We need a 12 V fuel shutoff solenoid for small diesels with mechanical injection, the sort in generators and compact tractors. It bolts to the governor housing and pushes the pump's rack to zero fuel at key-off. It must also stop the engine if a wire breaks or the battery dies. The rack needs at least 6 N, out to at least 28 mm inside the mounting face. To run, it must be left free from 20 mm onward. Plan on 50,000 a year, at no more than 10 euros each to make. We press, turn and wind in house, but there's no laser welder, and I can spare three people for assembly.

The housing is fixed: two M6 bolts 55 mm apart and a 24 mm bore, 18 mm deep, with its own O-ring in the first 5 mm. Seen from outside, the bore's centre is 10.5 mm below the bolt line, 29.5 mm along from the left bolt and 25.5 mm from the right. Behind the face, the body gets a 45 mm circle around the bore's axis and 70 mm of depth, including the turn of the leads. Keep it under 400 g. The harness connector takes three flat 6.3 x 0.8 mm tabs, two side by side and one across. One feed is live for about a second at key-on, through a relay good for 40 A; stay under that at 12 V and room temperature. The second is live while the engine runs and may draw 8 W at 12 V. The third wire is the return.

It has to pull in at 9 V while cranking, with everything hot. Expect -30 to 100 °C, 15 g of vibration, oil mist inside the housing and spray outside, and 20,000 starts. A mechanic may also push it home with his thumb, say 50 N.

---

Loss of current must stop the engine, so a spring pushes a pin out against the rack and the magnet only pulls it back. I put the pin's tip 30.5 mm inside the face at rest and 18.5 mm when pulled. That passes the 28 and 20 mm limits by 2.5 and 1.5 mm, and it sets the stroke at 12 mm.

The spring has 20 active coils of 0.75 mm wire, 7.4 mm outside, 54 mm free. Its rate is 70,000 × 0.75⁴ / (8 × 6.65³ × 20) = 0.47 N/mm. Fitted at 33 mm it gives 9.9 N, and at 21 mm, pulled in, 15.5 N. I allow 2 N for an oil seal on the pin, which leaves 7.9 N for the rack at full reach. The magnet must therefore start against about 12 N.

**Getting across twelve millimetres**

One winding on the steady feed would be simplest. With all the copper that fits, 8 W gives only about 780 ampere-turns, which pulls less than 1 N across 12 mm. So I use both feeds. The pull coil has 124 turns of 0.8 mm wire, 0.313 ohm, and draws 38.4 A at 12 V. That is 460 W into 41 g of copper, or about 29 K a second, so it depends on the harness timer. If that sticks, the pin may stay in at key-off and the engine run on, while the coil passes 200 °C within ten seconds and may catch fire. No ordinary fuse that carries the 48 A of a cold start will open in time on a coil at 100 °C, which draws only 29 A at 12 V, so the harness needs a second relay in series, on its own timer. The hold coil over it has 760 turns of 0.28 mm wire, 19.8 ohm, and takes 7.3 W. Both are wound the same way round so that their fields add.

Even that fails with flat pole faces. At 9 V and 150 °C the two coils make about 2,590 ampere-turns. Across 12 mm this is 0.27 T, and B²A/2μ₀ on a 16.34 mm plunger is 6 N, half of what is needed. So the fixed pole gets a cup 8 mm deep, and the plunger a slim cone that enters it. The cup's rim then starts only 4 mm from the plunger's tip. I estimate 23 N hot at 9 V, still to be tested.

The plunger is 35 mm long, so that when pulled in it still has 6 mm inside the steel nose, where the flux enters it. It slides in a brass tube of 16.5 mm bore with 0.16 mm of play. A steel tube would carry flux past the working gap. The tube is 11/16 inch stock, reamed, with a wall of 0.48 mm. Free-cutting steel suits the plunger: it is turned, ground and hard chromed to last the 20,000 starts.

At the rear the plunger lands on a 0.05 mm phosphor bronze shim, and the cones stay 0.7 mm apart. Without that break, residual magnetism could hold the pin in after key-off. A rubber pad there would cushion the landing, but its thickness would cost hold force, so the landing stays hard. At the front a 1 mm rubber buffer meets a 1.2 mm washer of hard stainless strip, which spans the seal.

**A shell without a weld or a screw**

Turning nose, flange and can as one piece would need 76 mm bar, 63 mm long: 2.2 kg of steel for a product that may weigh 400 g. The 10 euro aim rules that out. I draw the can from DC01, blank the flange from 3.2 mm S235 and cold form the nose from C10C, then furnace braze the three and zinc plate them together. The nose passes through can and flange from inside, and its collar hands the flux from the can to the plunger.

The can is 39 mm across with a 2 mm wall. Its steel section, π × 37 × 2 = 232 mm², exceeds the plunger's 210 mm². Another millimetre outside would add about 42 g and take the product past 400 g for no gain.

The rear could be closed with screws or a weld. Screws cost parts and assembly time, and we have no laser welder. Instead the can's mouth is bored to leave a ledge and a 1.1 mm rim, and the rim is rolled over a 3 mm end disc of S500MC. The pole is riveted into that disc.

**Keeping oil and water out**

A fluororubber lip in the nose wipes the 4 mm pin, which is hardened 420 stainless, ground. The spigot is 23.85 mm for the first 6.5 mm, where the housing's O-ring seals, then tapers to ease entry.

The coils sit on a glass-filled PPS bobbin, for its heat resistance, and are potted in epoxy. A 14 x 1.5 O-ring on the pole, squeezed 20% in the tube, keeps the resin away from the plunger. Three tinned brass terminals join windings to leads. A rubber grommet grips the leads in a notch of the end disc, and with the potted terminals it keeps a tug off the fine wire.

The leads end in brass blades, stamped and crimped, that snap into a moulded PA66 housing. Wire, tape, O-ring, resin, leads, sleeve and label are bought.

**Order of assembly**

Braze and plate the shell. Push in the seal, drop in the stop washer and bond the brass tube into the nose; the glue cures before the plunger goes in, so the bore can be inspected. Press the pin into the plunger, add the buffer and pass the pin through the seal. Slide in the wound bobbin with its leads and grommet. Rivet the pole to the disc, add O-ring, shim and spring, and lower the disc with the leads in its open notch. Roll the rim. Pour resin under vacuum through one hole in the disc until it rises in the other. Label the can, sleeve the leads, crimp the blades and snap them in.

**Check against the brief**

- Push of 6 N: met, 7.9 N at full reach, the lowest point, with 2 N allowed for seal drag. The drag is still to be measured; the target holds up to 3.8 N of it.
- Reach and release: met, 30.5 and 18.5 mm.
- Housing: met. Bolt holes are 6.6 mm on the given centres, and the nose is 16.5 mm long in the 18 mm bore.
- Room: met. Apart from the two ears that take the bolts, the body is 39.2 mm over the label, in a 45 mm circle, and the turned leads reach about 62 mm back, of 70 mm.
- Mass: met, about 350 g, or some 385 g with the leads and plug.
- Connector: met, three 6.3 x 0.8 mm tabs.
- Relay: met at the nominal 0.313 ohm, 38.4 A at 12 V and room temperature. The margin is only 4%, so coils under 0.30 ohm must be rejected at the final resistance test. At -30 °C the copper would draw about 48 A for that second, so both relays need checking cold.
- Running draw: met at room temperature, with the 7.3 W that vibration calls for. At -30 °C this becomes 9.0 W, which is over 8 W.
- Stopping on lost current: the spring does it alone. Release from residual magnetism is to be tested.
- Pull-in at 9 V hot: to be tested, an estimated 23 N against 12 N.
- Vibration: to be tested. The moving parts weigh about 45 g, so 15 g adds 6.6 N to the spring's 15.5 N. I estimate at least 49 N of hold at 13.5 V, hot. If cranking at 9 V outlasts the timer, a 5.9 W hold coil of 0.265 mm wire would keep only 20 to 28 N against the 22 N needed, and the pin might drop out. So the hold coil takes 7.3 W, with thicker wire and fewer turns: its pull grows with the watts, so 20 N becomes nearly 25 N, still to be measured at 9 V with the windings hot.
- Thumb push of 50 N: met. The pin's press fit needs only 5 MPa of contact pressure to carry 70 N, and its 0.025 mm of interference gives well over 100 MPa.
- Temperature: to be tested, and it depends on grades. The rubber must be a low-temperature fluororubber and the sleeve a 105 °C PVC. The plug housing is a heat-stabilised PA66, as PA6 would be weak at a steady 100 °C.
- Oil mist and spray: to be tested.
- 20,000 starts: to be tested. The hard landing is the main weakness. I estimate a 3 kN peak. Taken as a steady load, that brings the rim close to yield and would take a disc of S235 past it. The disc is therefore blanked from S500MC, with twice the yield, which takes more press force; the stress at its lead notch and the rim's life under repeated blows still have to be worked out.
- Cost: not costed. The drawn can, brazed shell and rolled rim serve it, but brazing, plating and moulding aren't among your in-house work and need quotes before release.
- Three people: to be tested in a pilot run.

Protection against a stuck relay is missed: the brief's harness has a single relay for the pull coil, and the second isn't in the model either. Its rating and timer have to be worked out with you. That, the rim's life, the stress at the disc's notch and the quotes hold up the release. Does the 8 W limit also apply at -30 °C?

design.py (build123d, millimetres) builds the pieces and their assembly, and ends with product, the parts list, where each made piece names the folder of its shop programs. Its other words: bodies: what moves as one, the first standing still; joins: how the copies of a body hold; joints: a tree, each at 0 in the pose drawn; flexible: thin and springy; stops: copies that meet at the end of a range; springs: their two ends; cables: drawn only; order: each copy with the way it comes from, and how far; show: about six seconds of the product at work; stands: false if it is held, hung or bolted down; mounted: what a wall, door or bench holds; set: formed after fitting; part_of: the larger machine; in_place: wound, tied or threaded where it sits; yearly: how many are made in a year; spec: the ratings, loads, sizes and flows of such a product.

FILE: design.py
"""Three-wire diesel fuel shutoff solenoid, 12 V, drawn without current: the pin is out."""
from math import asin, atan2, cos, degrees, hypot, pi, radians, sin, tan

from build123d import *


INCH = 25.4
STROKE = 12
PIN_GRIP, TERMINAL_GRIP = 0.025, 0.015  # interference of the ground pin and of the knurled terminal pins
RUBBER_GRIP = 0.3  # by which buffer and grommet grip, on the diameter
SLIP = 0.1  # play of pieces that drop in
DRAFT, ROOT_EDGE = 0.5, 0.4  # of the mouldings

# Flange: the governor housing's face, two M6 bolts and a 24 mm pilot bore; bolts and O-ring belong to the pump
FLANGE_T, FLANGE_R, FLANGE_EDGE = 3.2, 19.5, 0.4
EAR_R, EAR_NEAR, EAR_FAR, EAR_Y, EAR_BLEND = 6.5, 25.5, 29.5, 10.5, 3
NEAR_SLOPE, FAR_SLOPE = 45, 43
BOLT_D = 6.6
PILOT_D, SPIGOT_L = 24, 6.5
PILOT_PLAY, BRAZE_GAP = 0.15, 0.05
SPIGOT_D = PILOT_D - PILOT_PLAY

# Nose
NOSE_L, NOSE_STEP, TIP_D, TIP_EDGE, MOUTH_D = 16.5, 0.3, 20.2, 0.8, 8.5
TIP_T, NOSE_BORE, COLLAR_D, COLLAR_T, LEAD_IN = 1.5, 17.6, 31, 3, 0.4

# Can
CAN_D, CAN_L, RIM_EDGE = 39, 43.5, 1.5
CAN_T, CAN_CORNER, RIM_T, RIM_D = 2, 1.5, 1.1, 34.4
CAN_BORE, CAN_SEAT = CAN_D - 2 * CAN_T, CAN_D - 2 * RIM_T
LABEL_L, LABEL_T, LABEL_ARC, LABEL_MARGIN = 30, 0.1, 58, 6

# Seal, stop washer, buffer and guide tube
SEAL_D, SEAL_H, SEAL_RING, SEAL_WEB, SEAL_SQUEEZE = 12, 3, 2, 1, 0.3
LIP_T, LIP_LAND, LIP_SQUEEZE = 0.9, 0.3, 0.15
WASHER_D, WASHER_HOLE, WASHER_T = NOSE_BORE - 2 * SLIP, 5, 1.2
BUFFER_D, BUFFER_T = 14, 1
TUBE_D, TUBE_BORE, TUBE_GAP = 11 / 16 * INCH, 16.5, 0.6
TAPER, TAPER_L = 0.25, 1  # lead-ins of tube and pole

# Pin and plunger
PIN_D, PIN_OUT, PIN_EDGE = 4, 14, 0.5
PIN_SEAT, PIN_SEAT_L, PIN_SINK, PIN_HEAD_D, PIN_HEAD_T = 4.5, 11, 5.6, 7.6, 1.5
BUFFER_HOLE = PIN_D - RUBBER_GRIP
PLUNGER_D, PLUNGER_L, PLUNGER_EDGE = TUBE_BORE - 0.16, 35, 0.5
CONE_TIP, CONE_L, CONE_ANGLE, CONE_GAP = 12.5, 9, 2, 0.7
POCKET_D, POCKET_L, VENT_W, VENT_DEPTH = 8, 22.5, INCH / 8, 1

# Pole, shim, end disc and spring
CUP_L, NUB_D, NUB_L, TAIL_D, RIVET_D, RIVET_T = 8, 6, 3, 9, 11.5, 1.2
ORING_D, ORING_CORD, GROOVE_D, GROOVE_W, GROOVE_AT = 14, 1.5, 14.1, 2, 2
SHIM_D, SHIM_T = 13, 0.05
DISC_D, DISC_T, NOTCH_EDGE = CAN_SEAT - 0.15, 3, 1.2
FILL_D, FILL_R, FILL_ANGLE = 4, 12.7, 120
SPRING_D, SPRING_WIRE, SPRING_COILS, SPRING_FREE = 7.4, 0.75, 20, 54

# Bobbin, windings and terminal pins
BOBBIN_BORE, BARREL_D, CHEEK_D, CHEEK_T, CHEEK_DRAFT, CHEEK_FLAT = 17.7, 20, 33.5, 1.2, 1.5, 16.5
BAY_L, BAY_GAP, WIRE_SLOT, SLOT_ANGLE = 5, 1, 1.5, 40
PAD_R, PAD_W, PAD_H = 15.8, 10.6, 1.5
POSTS = {"pull": (11.7, -3.5), "hold": (14, 0), "common": (11.7, 3.5)}
TERMINAL_D, TERMINAL_L, TERMINAL_IN = 1.5, 4.5, 2
SOCKET_D, SOCKET_BORE, SOCKET_L, SOCKET_FLOOR = 3, 2.2, 4.5, 1
PULL_WIRE, PULL_TURNS, PULL_D = 0.8, 124, 26.9
HOLD_WIRE, HOLD_TURNS, HOLD_D = 0.28, 760, 32.6
WRAP_D = 32.9

# Grommet and leads
HOOD_W, HOOD_H, HOOD_EDGE, GROMMET_R = 7.5, 9.3, 1.5, 16.5
GROMMET_X, GROMMET_W, GROMMET_H, GROMMET_EDGE, GROMMET_LIP, GROMMET_TAPER, HOOD_X = 9.1, 12.4, 3.5, 2.5, 1.2, 3, 13.4
LEAD_D, SLEEVE_D, SLEEVE_SPAN = 3, 11, (0.56, 1)
LEAD_BEND = 3 * LEAD_D  # each lead is 2.5 mm2 with a thin cross-linked insulation
NOTCH_W = GROMMET_W - RUBBER_GRIP

# Blade: flat tab 6.3 x 0.8 to IEC 61210
TAB_W, TAB_L, TAB_EDGE, TAB_HOLE, TAB_HOLE_AT = 6.3, 10.5, 1, 1.65, 3.5
BEVEL, BEVEL_L = 0.2, 1
BLADE_T, SEAM = 0.8, 0.2  # solid strip with a coined seam
BODY_W, BODY_L, WINDOW_W, WINDOW_L, WINDOW_AT, NECK_L = 8.4, 7.5, 3.8, 3.4, 12, 1.5
CRIMP_W, CRIMP_BEND, CRIMP_L, CRIMP_PITCH = 3.7, 0.65, 3.5, 5
WINGS = ((0.1, 0.5, 180, 0.6), (1.3, CRIMP_BEND, 90, 1.1))  # rise, inner radius, angle and tip, on strands and on insulation

# Plug housing: three-way shell for 6.3 mm tabs, two side by side and one across
PLUG_L, PLUG_WALL, PLUG_EDGE = 34, 1.4, 0.8
WIDE_X, WIDE_W, WIDE_L, MID_X, MID_W, TAIL_X = 15.5, 18, 14, 23, 14, 19.5
RIB_X, RIB_W = 8.6, 16.6
LOCK_X, LOCK_W, LOCK_L = 26.5, 9, 16
SHOULDER_AT, SHOULDER_SLOPE = 18, 11
PAIR_X, PAIR_Y, CROSS_X, TAB_RECESS = 6.2, 2.1, 17.5, 3.5
SHROUD_L, CELL_W, CELL_HEIGHTS, CRIMP_ROOM, SLOT_PLAY = 12.5, 9, (3.3, 3.3, 5), (5.6, 4.4), 0.25
LANCE_W, LANCE_T, LANCE_ROOT, LANCE_GAP, BARB_H, BARB_L, CATCH_PLAY = 3.2, 1.1, 24.5, 1, 0.7, 2.8, 0.3
RAMP_W, RAMP_PITCH, RAMP_ANGLE = 1.2, 3.2, 30
CATCH_AT = TAB_RECESS + WINDOW_AT + CATCH_PLAY

# Stations along the solenoid's axis, from the mounting face toward the pin
CAN_Z = -FLANGE_T - CAN_L
COLLAR_Z = -FLANGE_T - CAN_T - COLLAR_T
SEAL_Z = NOSE_L - TIP_T - SEAL_H
WASHER_Z = SEAL_Z - WASHER_T
PLUNGER_Z = WASHER_Z - BUFFER_T - PLUNGER_L
PIN_Z = PLUNGER_Z + POCKET_L
DISC_Z = CAN_Z + RIM_T
POLE_Z = DISC_Z + DISC_T
CHEEK_Z = POLE_Z + BAY_L
SPRING_Z = PLUNGER_Z - STROKE
FLOOR_Z = SPRING_Z - SHIM_T
TERMINAL_Z = CHEEK_Z - PAD_H + TERMINAL_IN - TERMINAL_L
BOBBIN_L = COLLAR_Z - CHEEK_Z
TUBE_L = WASHER_Z - POLE_Z - TUBE_GAP
PIN_L = NOSE_L + PIN_OUT - PIN_Z
SPRING_L = PIN_Z - PIN_HEAD_T - SPRING_Z
CONE_D = CONE_TIP + 2 * CONE_L * tan(radians(CONE_ANGLE))

ROLL = degrees(atan2(EAR_Y, EAR_NEAR) + asin((FLANGE_R - EAR_R) / hypot(EAR_NEAR, EAR_Y)))
EXIT_ANGLE, LABEL_ANGLE = 118, 153
PLUG_AT, PLUG_YAW, PLUG_TILT, PLUG_LEAN = (84.5, -25), -54, 21, 1
LOOM = [(17, 58.5, 23.5), (45, 60, 30), (75, 59, 33), (101, 54, 35), (124, 38, 37), (134, 18, 38), (130, 3, 31)]


def half_section(points):
    """Half of a round piece's section, as (radius, z)."""
    Polygon(*points, align=None)


def corners(sketch, *points):
    return [sketch.vertices().sort_by_distance((*p, 0))[0] for p in points]


def ring(outer, bore, length):
    with BuildPart() as part:
        with BuildSketch():
            Circle(outer / 2)
            Circle(bore / 2, mode=Mode.SUBTRACT)
        extrude(amount=length)
    return part.part


def flange_outline():
    """Corners of the plate without its round middle. The ears share one straight edge, off the axis."""
    ears = []
    for side, x, slope in ((1, EAR_FAR, radians(FAR_SLOPE)), (-1, EAR_NEAR, radians(NEAR_SLOPE))):
        foot = x * sin(slope) - EAR_Y * cos(slope) + EAR_R
        ears.append([(side * (x + EAR_R / tan(slope / 2)), EAR_Y + EAR_R), (side * foot * sin(slope), -foot * cos(slope))])
    return ears[0][::-1] + ears[1]


def make_flange():
    outline = flange_outline()
    with BuildPart() as flange:
        with BuildSketch() as plate:
            Polygon(*outline, align=None)
            fillet(corners(plate, *outline[1:3]), EAR_R)
            Circle(FLANGE_R)
            fillet([v for v in plate.vertices() if abs(hypot(v.X, v.Y) - FLANGE_R) < 0.01], EAR_BLEND)
            Circle((SPIGOT_D + BRAZE_GAP) / 2, mode=Mode.SUBTRACT)
            with Locations((EAR_FAR, EAR_Y), (-EAR_NEAR, EAR_Y)):
                Circle(BOLT_D / 2, mode=Mode.SUBTRACT)
        extrude(amount=FLANGE_T)
        fillet(flange.edges().group_by(Axis.Z)[-1], FLANGE_EDGE)
    return flange.part


def nose_outside():
    back = COLLAR_Z + COLLAR_T
    return [(COLLAR_D / 2, COLLAR_Z), (COLLAR_D / 2, back), (SPIGOT_D / 2, back), (SPIGOT_D / 2, SPIGOT_L),
            (SPIGOT_D / 2 - NOSE_STEP, SPIGOT_L + NOSE_STEP), (TIP_D / 2, NOSE_L)]


def make_nose():
    """Its collar lies inside the can and leads the flux to the plunger."""
    bore = NOSE_BORE / 2
    with BuildPart() as nose:
        with BuildSketch(Plane.XZ) as half:
            half_section([(bore, COLLAR_Z), *nose_outside(), (MOUTH_D / 2, NOSE_L), (MOUTH_D / 2, NOSE_L - TIP_T),
                          (SEAL_D / 2, NOSE_L - TIP_T), (SEAL_D / 2, SEAL_Z), (bore, SEAL_Z)])
            fillet(corners(half, (TIP_D / 2, NOSE_L)), TIP_EDGE)
            chamfer(corners(half, (bore, COLLAR_Z), (SEAL_D / 2, SEAL_Z)), LEAD_IN)
        revolve(axis=Axis.Z)
    return nose.part


def make_can(rolled=True):
    """The rear rim is rolled over the end disc; before that it stands straight."""
    seat = RIM_T + DISC_T
    if rolled:
        rim = [(CAN_SEAT / 2, RIM_T), (RIM_D / 2, RIM_T), (RIM_D / 2, 0), (CAN_D / 2, 0)]
    else:
        rim = [(CAN_SEAT / 2, -rim_stock()), (CAN_D / 2, -rim_stock())]
    hole = (SPIGOT_D + BRAZE_GAP) / 2
    with BuildPart() as can:
        with BuildSketch(Plane.XZ) as half:
            half_section([*rim, (CAN_D / 2, CAN_L), (hole, CAN_L), (hole, CAN_L - CAN_T), (CAN_BORE / 2, CAN_L - CAN_T),
                          (CAN_BORE / 2, seat), (CAN_SEAT / 2, seat)])
            fillet(corners(half, (CAN_D / 2, CAN_L)), CAN_CORNER + CAN_T)
            fillet(corners(half, (CAN_BORE / 2, CAN_L - CAN_T)), CAN_CORNER)
            if rolled:
                fillet(corners(half, (CAN_D / 2, 0)), RIM_EDGE)
        revolve(axis=Axis.Z)
    return can.part


def rim_stock():
    """How far the straight rim stands past the rolled one."""
    lip = (CAN_SEAT**2 - RIM_D**2) / 4 * RIM_T - (1 - pi / 4) * RIM_EDGE**2 * CAN_D
    return round(lip / ((CAN_D**2 - CAN_SEAT**2) / 4), 1)


def make_label():
    with BuildPart() as label:
        with BuildSketch(Plane.XZ):
            with Locations((CAN_D / 2, 0)):
                Rectangle(LABEL_T, LABEL_L, align=Align.MIN)
        revolve(axis=Axis.Z, revolution_arc=LABEL_ARC)
    return label.part


def make_pin_seal():
    """Its lip points at the oil; ring and lip are drawn free, a little into bore and pin."""
    outer, lip = SEAL_D / 2 + SEAL_SQUEEZE, PIN_D / 2 - LIP_SQUEEZE
    heel = WASHER_HOLE / 2
    with BuildPart() as seal:
        with BuildSketch(Plane.XZ) as half:
            half_section([(heel, 0), (outer, 0), (outer, SEAL_H), (outer - SEAL_RING, SEAL_H), (outer - SEAL_RING, SEAL_WEB),
                          (heel + LIP_T, SEAL_WEB), (lip + LIP_T, SEAL_H), (lip, SEAL_H), (lip, SEAL_H - LIP_LAND)])
            chamfer(corners(half, (outer, 0), (outer, SEAL_H)), LEAD_IN)
        revolve(axis=Axis.Z)
    return seal.part


def make_stop_washer():
    return ring(WASHER_D, WASHER_HOLE, WASHER_T)


def make_buffer():
    return ring(BUFFER_D, BUFFER_HOLE, BUFFER_T)


def make_guide_tube():
    """Captive between stop washer and end disc, and bonded in the nose before the plunger goes in. Both ends are alike."""
    bore = TUBE_BORE / 2
    with BuildPart() as tube:
        with BuildSketch(Plane.XZ):
            half_section([(bore, TAPER_L), (bore + TAPER, 0), (TUBE_D / 2, 0), (TUBE_D / 2, TUBE_L), (bore + TAPER, TUBE_L), (bore, TUBE_L - TAPER_L)])
        revolve(axis=Axis.Z)
    return tube.part


def make_plunger():
    with BuildPart() as plunger:
        with BuildSketch(Plane.XZ) as half:
            half_section([(0, 0), (CONE_TIP / 2, 0), (CONE_D / 2, CONE_L), (PLUNGER_D / 2, CONE_L + 2 * PLUNGER_EDGE),
                          (PLUNGER_D / 2, PLUNGER_L), (0, PLUNGER_L)])
            chamfer(corners(half, (PLUNGER_D / 2, PLUNGER_L)), PLUNGER_EDGE)
        revolve(axis=Axis.Z)
        with Locations(Plane.XY.reverse()):
            CounterBoreHole(PIN_SEAT / 2, POCKET_D / 2, POCKET_L)
            CounterSinkHole(PIN_SEAT / 2, POCKET_D / 2 + LEAD_IN, counter_sink_angle=90)
        with Locations(Plane.XY.offset(POCKET_L).reverse()):
            CounterSinkHole(PIN_SEAT / 2, PIN_SINK / 2, counter_sink_angle=90)
        with Locations((PLUNGER_D / 2 - VENT_DEPTH, 0, 0)):  # air passes along this groove
            Box(2 * VENT_DEPTH, VENT_W, PLUNGER_L, align=(Align.MIN, Align.CENTER, Align.MIN), mode=Mode.SUBTRACT)
    return plunger.part


def make_pin():
    """Pressed in from the spring's pocket; the spring bears on its head."""
    seat = (PIN_SEAT + PIN_GRIP) / 2
    with BuildPart() as pin:
        with BuildSketch(Plane.XZ) as half:
            half_section([(0, -PIN_HEAD_T), (PIN_HEAD_D / 2, -PIN_HEAD_T), (PIN_HEAD_D / 2, 0), (seat, 0), (seat, PIN_SEAT_L),
                          (PIN_D / 2, PIN_SEAT_L + 2 * PIN_EDGE), (PIN_D / 2, PIN_L), (0, PIN_L)])
            chamfer(corners(half, (PIN_D / 2, PIN_L)), PIN_EDGE)
            fillet(corners(half, (seat, 0)), PIN_EDGE)
        revolve(axis=Axis.Z)
    return pin.part


def make_return_spring():
    return ring(SPRING_D, SPRING_D - 2 * SPRING_WIRE, SPRING_L)


def pole_section(riveted=True):
    """The cup reaches toward the plunger: it raises the pull at the wide gap and flattens it beyond. The nub is tight in the spring's end."""
    floor, tail, outer, cup = FLOOR_Z - POLE_Z, (TAIL_D - SLIP) / 2, PLUNGER_D / 2, CONE_TIP / 2 + CONE_GAP
    if riveted:
        end = [(0, -DISC_T - RIVET_T), (RIVET_D / 2 - LEAD_IN, -DISC_T - RIVET_T), (RIVET_D / 2, -DISC_T), (tail, -DISC_T)]
    else:
        z = -DISC_T - round(RIVET_T * ((RIVET_D - LEAD_IN) / 2 / tail) ** 2, 1)
        end = [(0, z), (tail, z)]
    return [*end, (tail, 0), (outer, 0), (outer, floor + CUP_L - TAPER_L), (outer - TAPER, floor + CUP_L),
            (cup + CUP_L * tan(radians(CONE_ANGLE)), floor + CUP_L), (cup, floor),
            (NUB_D / 2, floor), (NUB_D / 2, floor + NUB_L / 3), (NUB_D / 3, floor + NUB_L), (0, floor + NUB_L)]


def make_pole(riveted=True):
    with BuildPart() as pole:
        with BuildSketch(Plane.XZ):
            half_section(pole_section(riveted))
            with Locations((GROOVE_D / 2, GROOVE_AT)):
                Rectangle(ORING_CORD, GROOVE_W, align=Align.MIN, mode=Mode.SUBTRACT)
        revolve(axis=Axis.Z)
    return pole.part


def make_o_ring():
    """Seals the pole in the guide tube, dry, and so keeps the resin from the plunger."""
    with BuildPart() as o_ring:
        Torus((ORING_D + ORING_CORD) / 2, ORING_CORD / 2)
    return o_ring.part


def make_shim():
    """Non-magnetic, held on the pole's floor by the spring. The plunger lands on it, and lets go when the current stops."""
    return ring(SHIM_D, NUB_D + 2 * SLIP, SHIM_T)


def notch(width):
    """The lead exit, open to the rim."""
    with Locations((GROMMET_X, 0)):
        return RectangleRounded(DISC_D, width, GROMMET_EDGE, align=(Align.MIN, Align.CENTER), mode=Mode.PRIVATE)


def fill_places():
    """The resin is poured through one hole, under vacuum, and rises in the other."""
    return [around(FILL_R, side * FILL_ANGLE) for side in (1, -1)]


def make_end_disc():
    with BuildPart() as disc:
        with BuildSketch() as plate:
            Circle(DISC_D / 2)
            add(notch(NOTCH_W), mode=Mode.SUBTRACT)
            fillet(corners(plate, (DISC_D / 2, NOTCH_W / 2), (DISC_D / 2, -NOTCH_W / 2)), NOTCH_EDGE)
            Circle(TAIL_D / 2, mode=Mode.SUBTRACT)
            with Locations(*fill_places()):
                Circle(FILL_D / 2, mode=Mode.SUBTRACT)
        extrude(amount=DISC_T)
    return disc.part


def winding_room(inner, outer):
    """Section of the room between the bobbin's cheeks, between two diameters."""
    lean = [CHEEK_T + (CHEEK_D - d) / 2 * tan(radians(CHEEK_DRAFT)) for d in (inner, outer)]
    return [(inner / 2, lean[0]), (outer / 2, lean[1]), (outer / 2, BOBBIN_L - lean[1]), (inner / 2, BOBBIN_L - lean[0])]


def make_winding(inner, outer):
    with BuildPart() as winding:
        with BuildSketch(Plane.XZ) as half:
            half_section(winding_room(inner, outer))
            if inner == BARREL_D:
                fillet(half.vertices().group_by(Axis.X)[0], ROOT_EDGE)
        revolve(axis=Axis.Z)
    return winding.part


def make_pull_coil():
    return make_winding(BARREL_D, PULL_D)


def make_hold_coil():
    return make_winding(PULL_D, HOLD_D)


def make_coil_wrap():
    return make_winding(HOLD_D, WRAP_D)


def around(r, angle, z=0):
    return Vector(r * cos(radians(angle)), r * sin(radians(angle)), z)


def terminal_pad():
    with BuildSketch(mode=Mode.PRIVATE) as pad:
        Rectangle(CHEEK_D, PAD_W, align=(Align.MIN, Align.CENTER))
        Circle(PAD_R, mode=Mode.INTERSECT)
        Circle(BARREL_D / 2 - ROOT_EDGE, mode=Mode.SUBTRACT)
    return pad.sketch


def make_bobbin():
    """z = 0 is the rear cheek's outer face; the barrel runs on through the splice bay, and the grommet bears on its end."""
    end, waist = BAY_GAP - BAY_L, (BOBBIN_L + BAY_GAP - BAY_L) / 2
    mouth = BOBBIN_BORE / 2 + (BOBBIN_L - waist) * tan(radians(DRAFT))
    with BuildPart() as bobbin:
        with BuildSketch(Plane.XZ):
            half_section([(mouth, end), (BARREL_D / 2, end), (BARREL_D / 2 + SLIP, 0), (CHEEK_D / 2, 0), (CHEEK_D / 2, BOBBIN_L),
                          (mouth, BOBBIN_L), (BOBBIN_BORE / 2, waist)])
        revolve(axis=Axis.Z)
        add(make_winding(BARREL_D, CHEEK_D), mode=Mode.SUBTRACT)
        split(bisect_by=Plane.XZ.offset(-CHEEK_FLAT))  # a flat for the gate's scar
        extrude(terminal_pad(), amount=-PAD_H)
        with Locations(*[(x, y, -PAD_H) for x, y in POSTS.values()]):
            Cylinder((TERMINAL_D - TERMINAL_GRIP) / 2, TERMINAL_IN, align=(Align.CENTER, Align.CENTER, Align.MIN), mode=Mode.SUBTRACT)
        with BuildSketch():  # the wire ends pass the cheek here
            for r, angle in ((BARREL_D / 2 + ROOT_EDGE, SLOT_ANGLE), (BARREL_D / 2 + ROOT_EDGE, -SLOT_ANGLE), (PAD_R + SLIP, 0)):
                with PolarLocations(r, 1, angle):
                    Rectangle(CHEEK_D / 2, WIRE_SLOT, align=(Align.MIN, Align.CENTER))
        extrude(amount=2 * CHEEK_T, mode=Mode.SUBTRACT)
    return bobbin.part


def terminal_section():
    """The winding's end is wrapped and soldered on the shank; the lead's strands are soldered in the socket."""
    r, outer, bore = TERMINAL_D / 2, SOCKET_D / 2, SOCKET_BORE / 2
    return [(0, -SOCKET_FLOOR), (bore, -SOCKET_FLOOR), (bore, -SOCKET_L), (outer, -SOCKET_L), (outer, -LEAD_IN), (r, 0),
            (r, TERMINAL_L - 2 * SLIP), (r - 2 * SLIP, TERMINAL_L), (0, TERMINAL_L)]


def make_terminal_pin():
    with BuildPart() as terminal:
        with BuildSketch(Plane.XZ):
            half_section(terminal_section())
        revolve(axis=Axis.Z)
    return terminal.part


def grommet_outline(width, radius):
    with BuildSketch(mode=Mode.PRIVATE) as outline:
        add(notch(width))
        Circle(radius, mode=Mode.INTERSECT)
    return outline.sketch

def make_grommet():
    """Drawn about the end disc's origin. Its three straight holes grip the leads, and sheathe the sockets where these pass the disc.
    Its neck is squeezed in the notch, between the can's shoulder and rim; its hood keeps the leads off the rim."""
    with BuildPart() as grommet:
        with BuildSketch() as hood:
            with Locations((HOOD_X, 0)):
                Rectangle(GROMMET_R, HOOD_W, align=(Align.MIN, Align.CENTER))
            Circle(GROMMET_R - 2 * SLIP, mode=Mode.INTERSECT)
            fillet(corners(hood, (GROMMET_R, HOOD_W / 2), (GROMMET_R, -HOOD_W / 2)), HOOD_EDGE + SLIP)
        extrude(amount=-HOOD_H)
        fillet(grommet.edges().group_by(Axis.Z)[0].sort_by(Axis.X)[1:], HOOD_EDGE)
        extrude(grommet_outline(GROMMET_W, GROMMET_R), amount=-GROMMET_H, taper=GROMMET_TAPER)
        extrude(grommet_outline(GROMMET_W, CAN_SEAT / 2), amount=DISC_T)
        extrude(Pos(0, 0, DISC_T) * grommet_outline(GROMMET_W + 2 * GROMMET_LIP, GROMMET_R), amount=GROMMET_LIP)
        with Locations(*POSTS.values()):
            Hole((LEAD_D - RUBBER_GRIP) / 2)
    return grommet.part

def terminal_places():
    return [Pos(x, y, TERMINAL_Z) for x, y in POSTS.values()]


def make_potting():
    """Fills the can round coils and terminal pins."""
    # The wire ends are drawn through it, and what runs into the bobbin's slots and gaps is left out
    top = COLLAR_Z + COLLAR_T
    with BuildPart() as potting:
        with BuildSketch(Plane.XZ) as half:
            half_section([(BARREL_D / 2 + SLIP, POLE_Z), (CAN_BORE / 2, POLE_Z), (CAN_BORE / 2, top), (COLLAR_D / 2, top), (COLLAR_D / 2, COLLAR_Z),
                          (CHEEK_D / 2, COLLAR_Z), (CHEEK_D / 2, CHEEK_Z), (BARREL_D / 2 + SLIP, CHEEK_Z)])
            fillet(corners(half, (CAN_BORE / 2, top)), CAN_CORNER)
            with Locations((0, CHEEK_Z)):
                half_section(winding_room(WRAP_D, CHEEK_D))
        revolve(axis=Axis.Z)
        with Locations(*[p + Vector(0, 0, DISC_Z + DISC_T / 2) for p in fill_places()]):
            Cylinder(FILL_D / 2, DISC_T)
        extrude(Pos(0, 0, POLE_Z) * grommet_outline(GROMMET_W + 2 * GROMMET_LIP, GROMMET_R), amount=GROMMET_LIP, mode=Mode.SUBTRACT)
        extrude(Pos(0, 0, CHEEK_Z) * terminal_pad(), amount=-PAD_H, mode=Mode.SUBTRACT)
        add([place * make_terminal_pin() for place in terminal_places()], mode=Mode.SUBTRACT)
    return potting.part


def wing_length(rise, radius, angle, tip):
    """The straight part of a crimp wing before it is closed over the lead."""
    return rise + radians(angle) * (radius + BLADE_T / 2) + tip


def crimp_places():
    return [TAB_L + BODY_L + NECK_L + k * CRIMP_PITCH for k in range(len(WINGS))]


def make_blade(crimped=True):
    """The tip is at y = 0. One pair of wings is curled down into the strands, and one closes on the insulation."""
    with BuildPart() as blade:
        with BuildSketch() as flat:
            Rectangle(TAB_W, TAB_L, align=(Align.CENTER, Align.MIN))
            chamfer(flat.vertices().group_by(Axis.Y)[0], TAB_EDGE)
            with Locations((0, TAB_L)):
                Rectangle(BODY_W, BODY_L, align=(Align.CENTER, Align.MIN))
                Rectangle(CRIMP_W - 2 * CRIMP_BEND, crimp_places()[-1] + CRIMP_L - TAB_L, align=(Align.CENTER, Align.MIN))
            with Locations((0, TAB_HOLE_AT)):
                Circle(TAB_HOLE / 2, mode=Mode.SUBTRACT)
            with Locations((0, WINDOW_AT)):
                Rectangle(WINDOW_W, WINDOW_L, align=(Align.CENTER, Align.MIN), mode=Mode.SUBTRACT)
        extrude(amount=BLADE_T)
        with BuildSketch(Plane.YZ):  # the tip is bevelled on both faces
            for z, side in ((0, 1), (BLADE_T, -1)):
                Polygon(*[(0, z), (BEVEL_L, z), (0, z + side * BEVEL)][::side], align=None)
        extrude(amount=TAB_W, both=True, mode=Mode.SUBTRACT)
        with Locations((0, 0, BLADE_T)):
            Box(SEAM, TAB_L, SEAM, align=(Align.CENTER, Align.MIN, Align.MAX), mode=Mode.SUBTRACT)
        for y, (rise, radius, angle, tip) in zip(crimp_places(), WINGS):
            with BuildSketch(Plane.XZ.offset(-y)):
                with BuildLine():
                    root = JernArc((CRIMP_W / 2 - CRIMP_BEND, BLADE_T / 2), (1, 0), CRIMP_BEND + BLADE_T / 2, 90)
                    side = PolarLine(root @ 1, rise if crimped else wing_length(rise, radius, angle, tip), 90)
                    if crimped:
                        curl = JernArc(side @ 1, (0, 1), radius + BLADE_T / 2, angle)
                        PolarLine(curl @ 1, tip, 90 + angle)
                trace(line_width=BLADE_T)
                mirror(about=Plane.YZ)
            extrude(amount=-CRIMP_L)
    return blade.part


def cell_planes():
    """Each blade's floor in the plug: x across the blade, y away from its floor, z toward the mouth."""
    return [Plane((PAIR_X, PAIR_Y, 0), x_dir=(1, 0, 0)), Plane((PAIR_X, -PAIR_Y, 0), x_dir=(-1, 0, 0)), Plane((CROSS_X, 0, 0), x_dir=(0, 1, 0))]


def shoulder(x):
    """The slope by which the plug narrows toward its tail."""
    return Plane((x, 0, -SHOULDER_AT), z_dir=(-1, 0, tan(radians(SHOULDER_SLOPE))))


def plug_mouth():
    """All hollows that open toward the mating plug."""
    with BuildPart(mode=Mode.PRIVATE) as mouth:
        with BuildSketch(Plane.XY.offset(-SHROUD_L)):  # the lances bend aside into these
            with Locations((PAIR_X, 0)):
                Rectangle(CELL_W, 2 * (PAIR_Y - LANCE_T))
        extrude(amount=SHROUD_L - LANCE_ROOT, taper=DRAFT)
        with BuildSketch(Plane.XY.offset(-SHROUD_L)):
            with Locations((CROSS_X + LANCE_T, 0)):
                Rectangle(MID_X - PLUG_WALL - CROSS_X - LANCE_T - 2 * SLIP, CELL_W, align=(Align.MIN, Align.CENTER))
        extrude(amount=SHROUD_L - LANCE_ROOT, taper=DRAFT)
        split(bisect_by=shoulder(MID_X - PLUG_WALL))
        with BuildSketch() as shroud:
            with Locations((PLUG_WALL, 0)):
                for x, w in ((WIDE_X, WIDE_W), (MID_X, MID_W), (LOCK_X, LOCK_W)):
                    Rectangle(x - 2 * PLUG_WALL, w - 2 * PLUG_WALL, align=(Align.MIN, Align.CENTER))
            fillet(shroud.vertices(), ROOT_EDGE)
        extrude(amount=-SHROUD_L, taper=DRAFT)
        with BuildSketch(Plane.XY.offset(-SHROUD_L)):  # the mating latch hooks behind this channel
            with Locations((MID_X, 0)):
                RectangleRounded(LOCK_X - MID_X - PLUG_WALL - 2 * SLIP, LOCK_W - 2 * PLUG_WALL - 4 * SLIP, ROOT_EDGE, align=(Align.MIN, Align.CENTER))
        extrude(amount=SHROUD_L - LOCK_L, taper=DRAFT)
        for cell in cell_planes():
            with BuildSketch(cell.offset(-SHROUD_L)):  # slot for the tab
                Rectangle(TAB_W + SLOT_PLAY, BLADE_T + SLOT_PLAY, align=(Align.CENTER, Align.MIN))
            extrude(amount=SHROUD_L - TAB_RECESS - TAB_L)
            with BuildSketch(cell.offset(-SHROUD_L)):  # window ahead of the barb
                with Locations((0, -LANCE_T - 2 * SLIP)):
                    Rectangle(LANCE_W + 2 * LANCE_GAP, LANCE_T + 2 * SLIP + BLADE_T, align=(Align.CENTER, Align.MIN))
            extrude(amount=SHROUD_L - CATCH_AT, taper=DRAFT)
            with BuildSketch(cell.offset(-CATCH_AT)):  # slits beside the lance
                with Locations(*[(side * (LANCE_W + LANCE_GAP) / 2, -LANCE_T - 2 * SLIP) for side in (1, -1)]):
                    Rectangle(LANCE_GAP, LANCE_T + 4 * SLIP, align=(Align.CENTER, Align.MIN))
            extrude(amount=CATCH_AT - LANCE_ROOT, taper=DRAFT)
    return mouth.part


def make_plug_housing():
    """The mouth is at z = 0. In each cell a lance snaps into the blade's window."""
    stop = TAB_RECESS + TAB_L
    with BuildPart() as plug:
        for x0, x1, w, length in ((0, MID_X, MID_W, LANCE_ROOT + PLUG_WALL), (0, WIDE_X, WIDE_W, WIDE_L), (0, TAIL_X, MID_W, PLUG_L),
                                  (0, LOCK_X, LOCK_W, LOCK_L), (PAIR_X - RIB_X / 2, PAIR_X + RIB_X / 2, RIB_W, PLUG_L)):
            with BuildSketch():
                with Locations(((x0 + x1) / 2, 0)):
                    RectangleRounded(x1 - x0, w, PLUG_EDGE)
            extrude(amount=-length, taper=DRAFT)
            if x1 == MID_X:
                split(bisect_by=shoulder(MID_X))
        for cell, height in zip(cell_planes(), CELL_HEIGHTS):
            with BuildSketch(cell.offset(-stop)):
                Rectangle(CELL_W, height, align=(Align.CENTER, Align.MIN))
                Rectangle(*CRIMP_ROOM, align=(Align.CENTER, Align.MIN))
            extrude(amount=stop - PLUG_L, taper=-DRAFT, mode=Mode.SUBTRACT)
            with BuildSketch(Plane(cell.origin, x_dir=cell.y_dir, z_dir=cell.x_dir)):
                Polygon((-SLIP, -CATCH_AT), (-SLIP, -CATCH_AT - BARB_L), (0, -CATCH_AT - BARB_L), (BARB_H, -CATCH_AT - BARB_H), (BARB_H, -CATCH_AT), align=None)
            extrude(amount=LANCE_W / 2, both=True)
            slot, top = BLADE_T + SLOT_PLAY, max(height, CRIMP_ROOM[1]) + SLIP
            for x in (RAMP_PITCH / 2, -RAMP_PITCH / 2):  # two ramps press the tab down over the barb and into its slot
                with BuildSketch(Plane(cell.origin + cell.x_dir * x, x_dir=cell.y_dir, z_dir=cell.x_dir)):
                    Polygon((slot, -stop), (top, -stop - (top - slot) / tan(radians(RAMP_ANGLE))), (top, -stop), align=None)
                extrude(amount=RAMP_W / 2, both=True)
        with BuildSketch(Plane.XY.offset(-LANCE_ROOT - PLUG_WALL)):  # cored between the pair of cells
            with Locations((PAIR_X, 0)):
                Rectangle(CELL_W, 2 * (PAIR_Y - LANCE_T - 2 * SLIP))
        extrude(amount=LANCE_ROOT + PLUG_WALL - PLUG_L, taper=-DRAFT, mode=Mode.SUBTRACT)
        add(plug_mouth(), mode=Mode.SUBTRACT)
    return plug.part


AXIS = Pos(0, 0, FLANGE_R) * Rot(90, 0, 0) * Rot(0, 0, ROLL)
CORE = AXIS * Rot(0, 0, EXIT_ANGLE)
PLUG = Pos(*PLUG_AT, 0) * Rot(0, 0, PLUG_YAW) * Rot(90 + PLUG_TILT, 0, 0) * Rot(0, 0, 180 + PLUG_LEAN) * Pos(PLUG_EDGE - WIDE_X, -WIDE_W / 2, 0)
BLADES = [PLUG * cell.location * Pos(0, 0, -TAB_RECESS) * Rot(-90, 0, 0) for cell in cell_planes()]


def at(place, *point):
    return (place * Pos(*point)).position


def way(place, *direction):
    return at(place, *direction) - place.position


def loom():
    """The middle line of the three leads, from behind the can to behind the plug."""
    return Spline(*LOOM, at(PLUG, CELL_W, 0, -PLUG_L - 2 * LEAD_D), tangents=[Vector(LOOM[1]) - Vector(LOOM[0]), way(PLUG, 0, 0, 1)])


def lead_sleeve():
    line = loom().trim(*SLEEVE_SPAN)
    return {"d": SLEEVE_D, "finish": "clear", "through": [["frame", line @ (k / 6), line % (k / 6)] for k in range(7)]}


def lead(colour, post, blade, lay):
    """Straight out of its socket and the grommet, over the end disc and along the loom into its blade. lay: (how far along, aside, up)."""
    (x, y), line = POSTS[post], loom()
    stops = [(at(CORE, x, y, TERMINAL_Z - SOCKET_FLOOR), way(CORE, 0, 0, -1))]
    for angle in (0, 45, 90):
        u, v, _ = around(1, angle)
        stops.append((at(CORE, x - LEAD_BEND * (1 - u), y, DISC_Z - GROMMET_H - LEAD_BEND * v), way(CORE, -v, 0, -u)))
    for t, aside, up in lay:
        across = Vector(0, 0, 1).cross(line % t).normalized()
        stops.append((line @ t + across * aside + (line % t).cross(across) * up, line % t))
    stops += [(at(blade, 0, y, BLADE_T + (CRIMP_BEND + rise + radius) / 2), way(blade, 0, -1, 0))
              for y, (rise, radius, *_) in ((PLUG_L - TAB_RECESS, WINGS[1]), (crimp_places()[0] + CRIMP_L / 2, WINGS[0]))]
    return {"d": LEAD_D, "finish": f"{colour} plastic", "through": [["frame", p, d] for p, d in stops]}


def wire_end(d, coil_d, post):
    """A winding's end, through a slot in the cheek to its terminal pin."""
    angle = {"pull": -SLOT_ANGLE, "hold": 0, "common": SLOT_ANGLE}[post]
    start, slot = (around(coil_d / 2, angle, CHEEK_Z + z) for z in (2 * CHEEK_T, -PAD_H))
    pin = Vector(*POSTS[post], (CHEEK_Z - PAD_H + TERMINAL_Z) / 2)
    toward = Vector(pin.X - slot.X, pin.Y - slot.Y).normalized()
    stops = [(start, (0, 0, -1)), (slot, (0, 0, -1)), (pin - toward * TERMINAL_D / 2, toward)]
    return {"d": d, "finish": "copper", "through": [["frame", at(CORE, p), way(CORE, v)] for p, v in stops]}


def ohms(wire, turns, inner, outer):
    return 0.0172 * turns * pi * (inner + outer) / 2000 / (pi * wire**2 / 4)


if __name__ == "__main__":
    assembly = Compound(children=[
        AXIS * Pos(0, 0, -FLANGE_T) * make_flange(),  # Flange-1
        AXIS * Pos(0, 0, CAN_Z) * make_can(),  # Can-1
        AXIS * make_nose(),  # Nose-1
        AXIS * Pos(0, 0, CAN_Z + LABEL_MARGIN) * Rot(0, 0, LABEL_ANGLE) * make_label(),  # Label-1
        AXIS * Pos(0, 0, SEAL_Z) * make_pin_seal(),  # Pin seal-1
        AXIS * Pos(0, 0, WASHER_Z) * make_stop_washer(),  # Stop washer-1
        AXIS * Pos(0, 0, WASHER_Z - TUBE_L) * make_guide_tube(),  # Guide tube-1
        AXIS * Pos(0, 0, WASHER_Z - BUFFER_T) * make_buffer(),  # Buffer-1
        AXIS * Pos(0, 0, PLUNGER_Z) * make_plunger(),  # Plunger-1
        AXIS * Pos(0, 0, PIN_Z) * make_pin(),  # Pin-1
        AXIS * Pos(0, 0, SPRING_Z) * make_return_spring(),  # Return spring-1
        AXIS * Pos(0, 0, POLE_Z) * make_pole(),  # Pole-1
        AXIS * Pos(0, 0, POLE_Z + GROOVE_AT + GROOVE_W / 2) * make_o_ring(),  # O-ring-1
        AXIS * Pos(0, 0, FLOOR_Z) * make_shim(),  # Shim-1
        CORE * Pos(0, 0, DISC_Z) * make_end_disc(),  # End disc-1
        CORE * Pos(0, 0, DISC_Z) * make_grommet(),  # Grommet-1
        CORE * Pos(0, 0, CHEEK_Z) * make_bobbin(),  # Bobbin-1
        CORE * Pos(0, 0, CHEEK_Z) * make_pull_coil(),  # Pull coil-1
        CORE * Pos(0, 0, CHEEK_Z) * make_hold_coil(),  # Hold coil-1
        CORE * Pos(0, 0, CHEEK_Z) * make_coil_wrap(),  # Coil wrap-1
        *[CORE * place * make_terminal_pin() for place in terminal_places()],  # Terminal pin
        CORE * make_potting(),  # Potting-1
        PLUG * make_plug_housing(),  # Plug housing-1
        *[place * make_blade() for place in BLADES],  # Blade
    ])

VOLTS = 12
PULL_OHMS, HOLD_OHMS = ohms(PULL_WIRE, PULL_TURNS, BARREL_D, PULL_D), ohms(HOLD_WIRE, HOLD_TURNS, PULL_D, HOLD_D)
# The product's work: without current the spring pushes the pump's rack to stop, with this force left at full reach after the lip's drag
SPRING_RATE, LIP_DRAG = 70000 * SPRING_WIRE**4 / (8 * (SPRING_D - SPRING_WIRE) ** 3 * SPRING_COILS), 2
STOP_PUSH = SPRING_RATE * (SPRING_FREE - SPRING_L) - LIP_DRAG
HOT_PULL = 23  # N with the pin out, at the 9 V of cranking and 150 C in the windings; it works against spring and lip only
REAR, FRONT, ZINC = [0, 1, 0], [0, -1, 0], "#98a55e zinc steel"
TERMINALS, TABS = [f"Terminal pin-{k}" for k in (1, 2, 3)], [f"Blade-{k}" for k in (1, 2, 3)]

product = {
    "name": "Diesel fuel shutoff solenoid, 12 V",
    "yearly": 50000,
    "pieces": {
        "Flange": {"folder": "flange", "material": "mild steel S235", "finish": ZINC},
        "Can": {"folder": "can", "material": "steel DC01", "finish": ZINC, "set": True},
        "Nose": {"folder": "nose", "material": "cold-heading steel C10C", "finish": ZINC},
        "Pin seal": {"folder": "pin_seal", "material": "rubber FKM", "finish": "black rubber"},  # a low-temperature grade of it
        "Stop washer": {"folder": "stop_washer", "material": "stainless spring steel 301", "finish": "stainless steel"},
        "Guide tube": {"folder": "guide_tube", "material": "brass C260", "finish": "brass"},
        "Buffer": {"folder": "buffer", "material": "rubber FKM", "finish": "black rubber"},
        "Plunger": {"folder": "plunger", "material": "free-cutting steel 11SMnPb30", "finish": "chrome"},
        "Pin": {"folder": "pin", "material": "stainless steel 420", "finish": "stainless steel"},
        "Return spring": {"folder": "return_spring", "material": "stainless spring steel 301", "finish": "stainless steel"},
        "Pole": {"folder": "pole", "material": "cold-heading steel C10C", "finish": ZINC, "set": True},
        "Shim": {"folder": "shim", "material": "phosphor bronze", "finish": "bronze"},
        "End disc": {"folder": "end_disc", "material": "steel S500MC", "finish": ZINC},
        "Grommet": {"folder": "grommet", "material": "rubber FKM", "finish": "black rubber"},
        "Bobbin": {"folder": "bobbin", "material": "PPS-GF40", "finish": "black plastic"},
        "Terminal pin": {"folder": "terminal_pin", "material": "brass C260", "finish": "tin"},
        "Plug housing": {"folder": "plug_housing", "material": "PA66", "finish": "#cfcfba plastic"},  # a heat-stabilised grade of it
        "Blade": {"folder": "blade", "material": "brass C260", "finish": "brass", "set": True},
        "O-ring": {"bought": f"ORING {ORING_D}x{ORING_CORD}", "material": "rubber FKM", "finish": "black rubber"},
        "Pull coil": {"bought": f"enamelled copper wire {PULL_WIRE} mm, class 200, {PULL_TURNS} turns, {PULL_OHMS:.2f} ohm, {VOLTS} V {VOLTS / PULL_OHMS:.0f} A for 1.5 s",
                      "material": "copper", "finish": "copper", "grams": 41},
        "Hold coil": {"bought": f"enamelled copper wire {HOLD_WIRE} mm, class 200, {HOLD_TURNS} turns, {HOLD_OHMS:.1f} ohm, {VOLTS} V {VOLTS**2 / HOLD_OHMS:.1f} W",
                      "material": "copper", "finish": "copper", "grams": 39},
        "Coil wrap": {"bought": "polyimide insulating tape, 27 wide", "material": "polyimide", "finish": "#d9a21b plastic", "grams": 1},
        "Potting": {"bought": "epoxy potting resin, class H", "material": "epoxy", "finish": "black plastic", "grams": 10},
        "Label": {"bought": f"self-adhesive polyester label {LABEL_L} x 20", "material": "PET", "finish": "light grey plastic", "grams": 0.1, "flexible": True},
    },
    "bodies": {"frame": ["Can-1"], "plunger": ["Plunger-1", "Pin-1", "Buffer-1"]},
    "joins": [
        ["Nose-1", "Can-1", "braze"], ["Nose-1", "Flange-1", "braze"], ["Can-1", "Flange-1", "braze"],
        ["Guide tube-1", "Nose-1", "glue"],  # retaining compound for 200 C
        ["Pin-1", "Plunger-1", "press"], ["Pole-1", "End disc-1", "stake"],
        ["Buffer-1", "Pin-1", "press"],  # the rubber is stretched over the pin
        ["Can-1", "End disc-1", "crimp"],  # the rolled rim clamps the disc against the can's shoulder
        *[[terminal, "Bobbin-1", "press"] for terminal in TERMINALS],
        ["Pull coil-1", "Bobbin-1", "linked"], ["Hold coil-1", "Pull coil-1", "linked"], ["Coil wrap-1", "Hold coil-1", "glue"],
        ["Potting-1", "Can-1", "glue"], ["Potting-1", "Bobbin-1", "glue"],  # the resin bonds to all that it wets
        ["Label-1", "Can-1", "glue"],
        *[[tab, "Plug housing-1", "snap"] for tab in TABS],
    ],
    # The plunger is also free to turn, which does nothing
    "joints": [{"name": "stroke", "type": "slide", "on": "frame", "moves": "plunger", "at": at(AXIS, 0, 0, 0), "axis": REAR, "range": [0, STROKE]}],
    "stops": [{"joint": "stroke", "at": 0, "between": ["Buffer-1", "Stop washer-1"]}, {"joint": "stroke", "at": STROKE, "between": ["Plunger-1", "Shim-1"]}],
    "springs": [{"copy": "Return spring-1", "from": ["frame", at(AXIS, 0, 0, SPRING_Z)], "to": ["plunger", at(AXIS, 0, 0, SPRING_Z + SPRING_L)]}],
    # Leads and wire ends are soldered to the terminal pins, and the blades crimped on the leads; stripped ends and solder are left out
    "cables": [
        lead("white", "pull", BLADES[0], [(0.1, 0, 3.7), (0.4, 0, 4.2), (0.6, 0, 3.5), (0.72, 1.5, 3), (0.86, 3, -0.5), (0.96, 1.8, -2.6)]),
        lead("#9a1f28", "hold", BLADES[1], [(0.1, 0, 0), (0.4, 0, 0), (0.6, 0, 0), (0.72, -1, 0.7), (0.86, 0, 3), (0.96, 1.8, 2.6)]),
        lead("black", "common", BLADES[2], [(0.1, 0, -3.1), (0.4, 0, -3.1), (0.6, 0, -3.5), (0.72, 0, -3.5), (0.86, -2, -2), (0.96, -3, 0)]),
        lead_sleeve(),
        wire_end(PULL_WIRE, BARREL_D + 2 * PULL_WIRE, "common"), wire_end(PULL_WIRE, PULL_D - PULL_WIRE, "pull"),
        wire_end(HOLD_WIRE, PULL_D + 2 * HOLD_WIRE, "common"), wire_end(HOLD_WIRE, HOLD_D - 1.5 * HOLD_WIRE, "hold"),
    ],

    "order": [
        {"group": "shell", "steps": [{"put": ["Can-1"]}, {"put": ["Nose-1"], "from": REAR, "travel": 70}, {"put": ["Flange-1"], "from": FRONT, "travel": 25}]},
        {"put": ["@shell"]},  # brazed and plated by now
        {"put": ["Pin seal-1"], "from": REAR, "travel": 70},
        {"put": ["Stop washer-1"], "from": REAR, "travel": 70},
        {"put": ["Guide tube-1"], "from": REAR, "travel": 70},
        {"group": "plunger", "steps": [{"put": ["Plunger-1"]}, {"put": ["Pin-1"], "from": REAR, "travel": 55}, {"put": ["Buffer-1"], "from": FRONT, "travel": 25}]},
        {"put": ["@plunger"], "from": REAR, "travel": 85},
        {"group": "coil", "steps": [{"put": ["Bobbin-1"]}, {"put": TERMINALS, "from": REAR, "travel": 10}, {"put": ["Pull coil-1"], "in_place": "wound"},
                                    {"put": ["Hold coil-1"], "in_place": "wound"}, {"put": ["Coil wrap-1"], "in_place": "wound"},
                                    {"put": ["Grommet-1"], "from": REAR, "travel": 15}]},  # slid down the leads, once these are soldered in
        {"put": ["@coil"], "from": REAR, "travel": 45},
        {"group": "back", "steps": [{"put": ["End disc-1"]}, {"put": ["Pole-1"], "from": FRONT, "travel": 10}, {"put": ["O-ring-1"], "from": FRONT, "travel": 15},
                                    {"put": ["Shim-1"], "from": FRONT, "travel": 15}, {"put": ["Return spring-1"], "from": FRONT, "travel": 15}]},
        # The leads stand straight and lie in the open notch while the disc goes down; then the rim is rolled by a ring that passes over the grommet
        {"put": ["@back"], "from": REAR, "travel": 55},
        {"put": ["Potting-1"], "in_place": "poured"},
        {"put": ["Label-1"], "from": way(AXIS, around(1, LABEL_ANGLE + LABEL_ARC / 2)), "travel": 10},
        # The sleeve goes over the leads, and each blade is crimped on its lead before it is pushed into the housing
        {"group": "plug", "steps": [{"put": ["Plug housing-1"]}, {"put": TABS, "from": way(PLUG, 0, 0, -1), "travel": 35}]},
        {"put": ["@plug"], "from": way(PLUG, 0, 0, 1), "travel": 20},
    ],
    "show": [{"move": {"stroke": STROKE}, "seconds": 0.5}, {"move": {"stroke": STROKE}, "seconds": 1.5}, {"move": {"stroke": 0}, "seconds": 0.7},
             {"move": {"stroke": 0}, "seconds": 1}, {"move": {"stroke": STROKE}, "seconds": 0.5}, {"move": {"stroke": STROKE}, "seconds": 1},
             {"move": {"stroke": 0}, "seconds": 0.7}],
    "stands": False,
    "mounted": ["Flange-1"],
    "part_of": "diesel injection pump",
    # The watts are the hold coil's; the pull coil takes about 460 W, and the engine's harness has its timer relay, fuse and diode
    "spec": {"volts": VOLTS, "watts": round(VOLTS**2 / HOLD_OHMS, 1), "celsius": [-30, 100], "use": "vehicle",
             "mates": [["Flange-1", f"holes {EAR_NEAR + EAR_FAR:.0f}"]], "grams": 350,
             "work": [{"drive": "stroke", "by": "motor", "out": "stroke", "travel": STROKE, "rated": HOT_PULL},
                      {"drive": "stroke", "by": "spring", "out": "stroke", "travel": STROKE, "newtons": round(STOP_PUSH, 1)}],
             # The magnet's pull on the pole, and a thumb that pushes the pin home against its stop
             "loads": [{"on": "Pole-1", "newtons": 200, "way": REAR}, {"on": "Pin-1", "newtons": 50, "way": REAR}]},
}
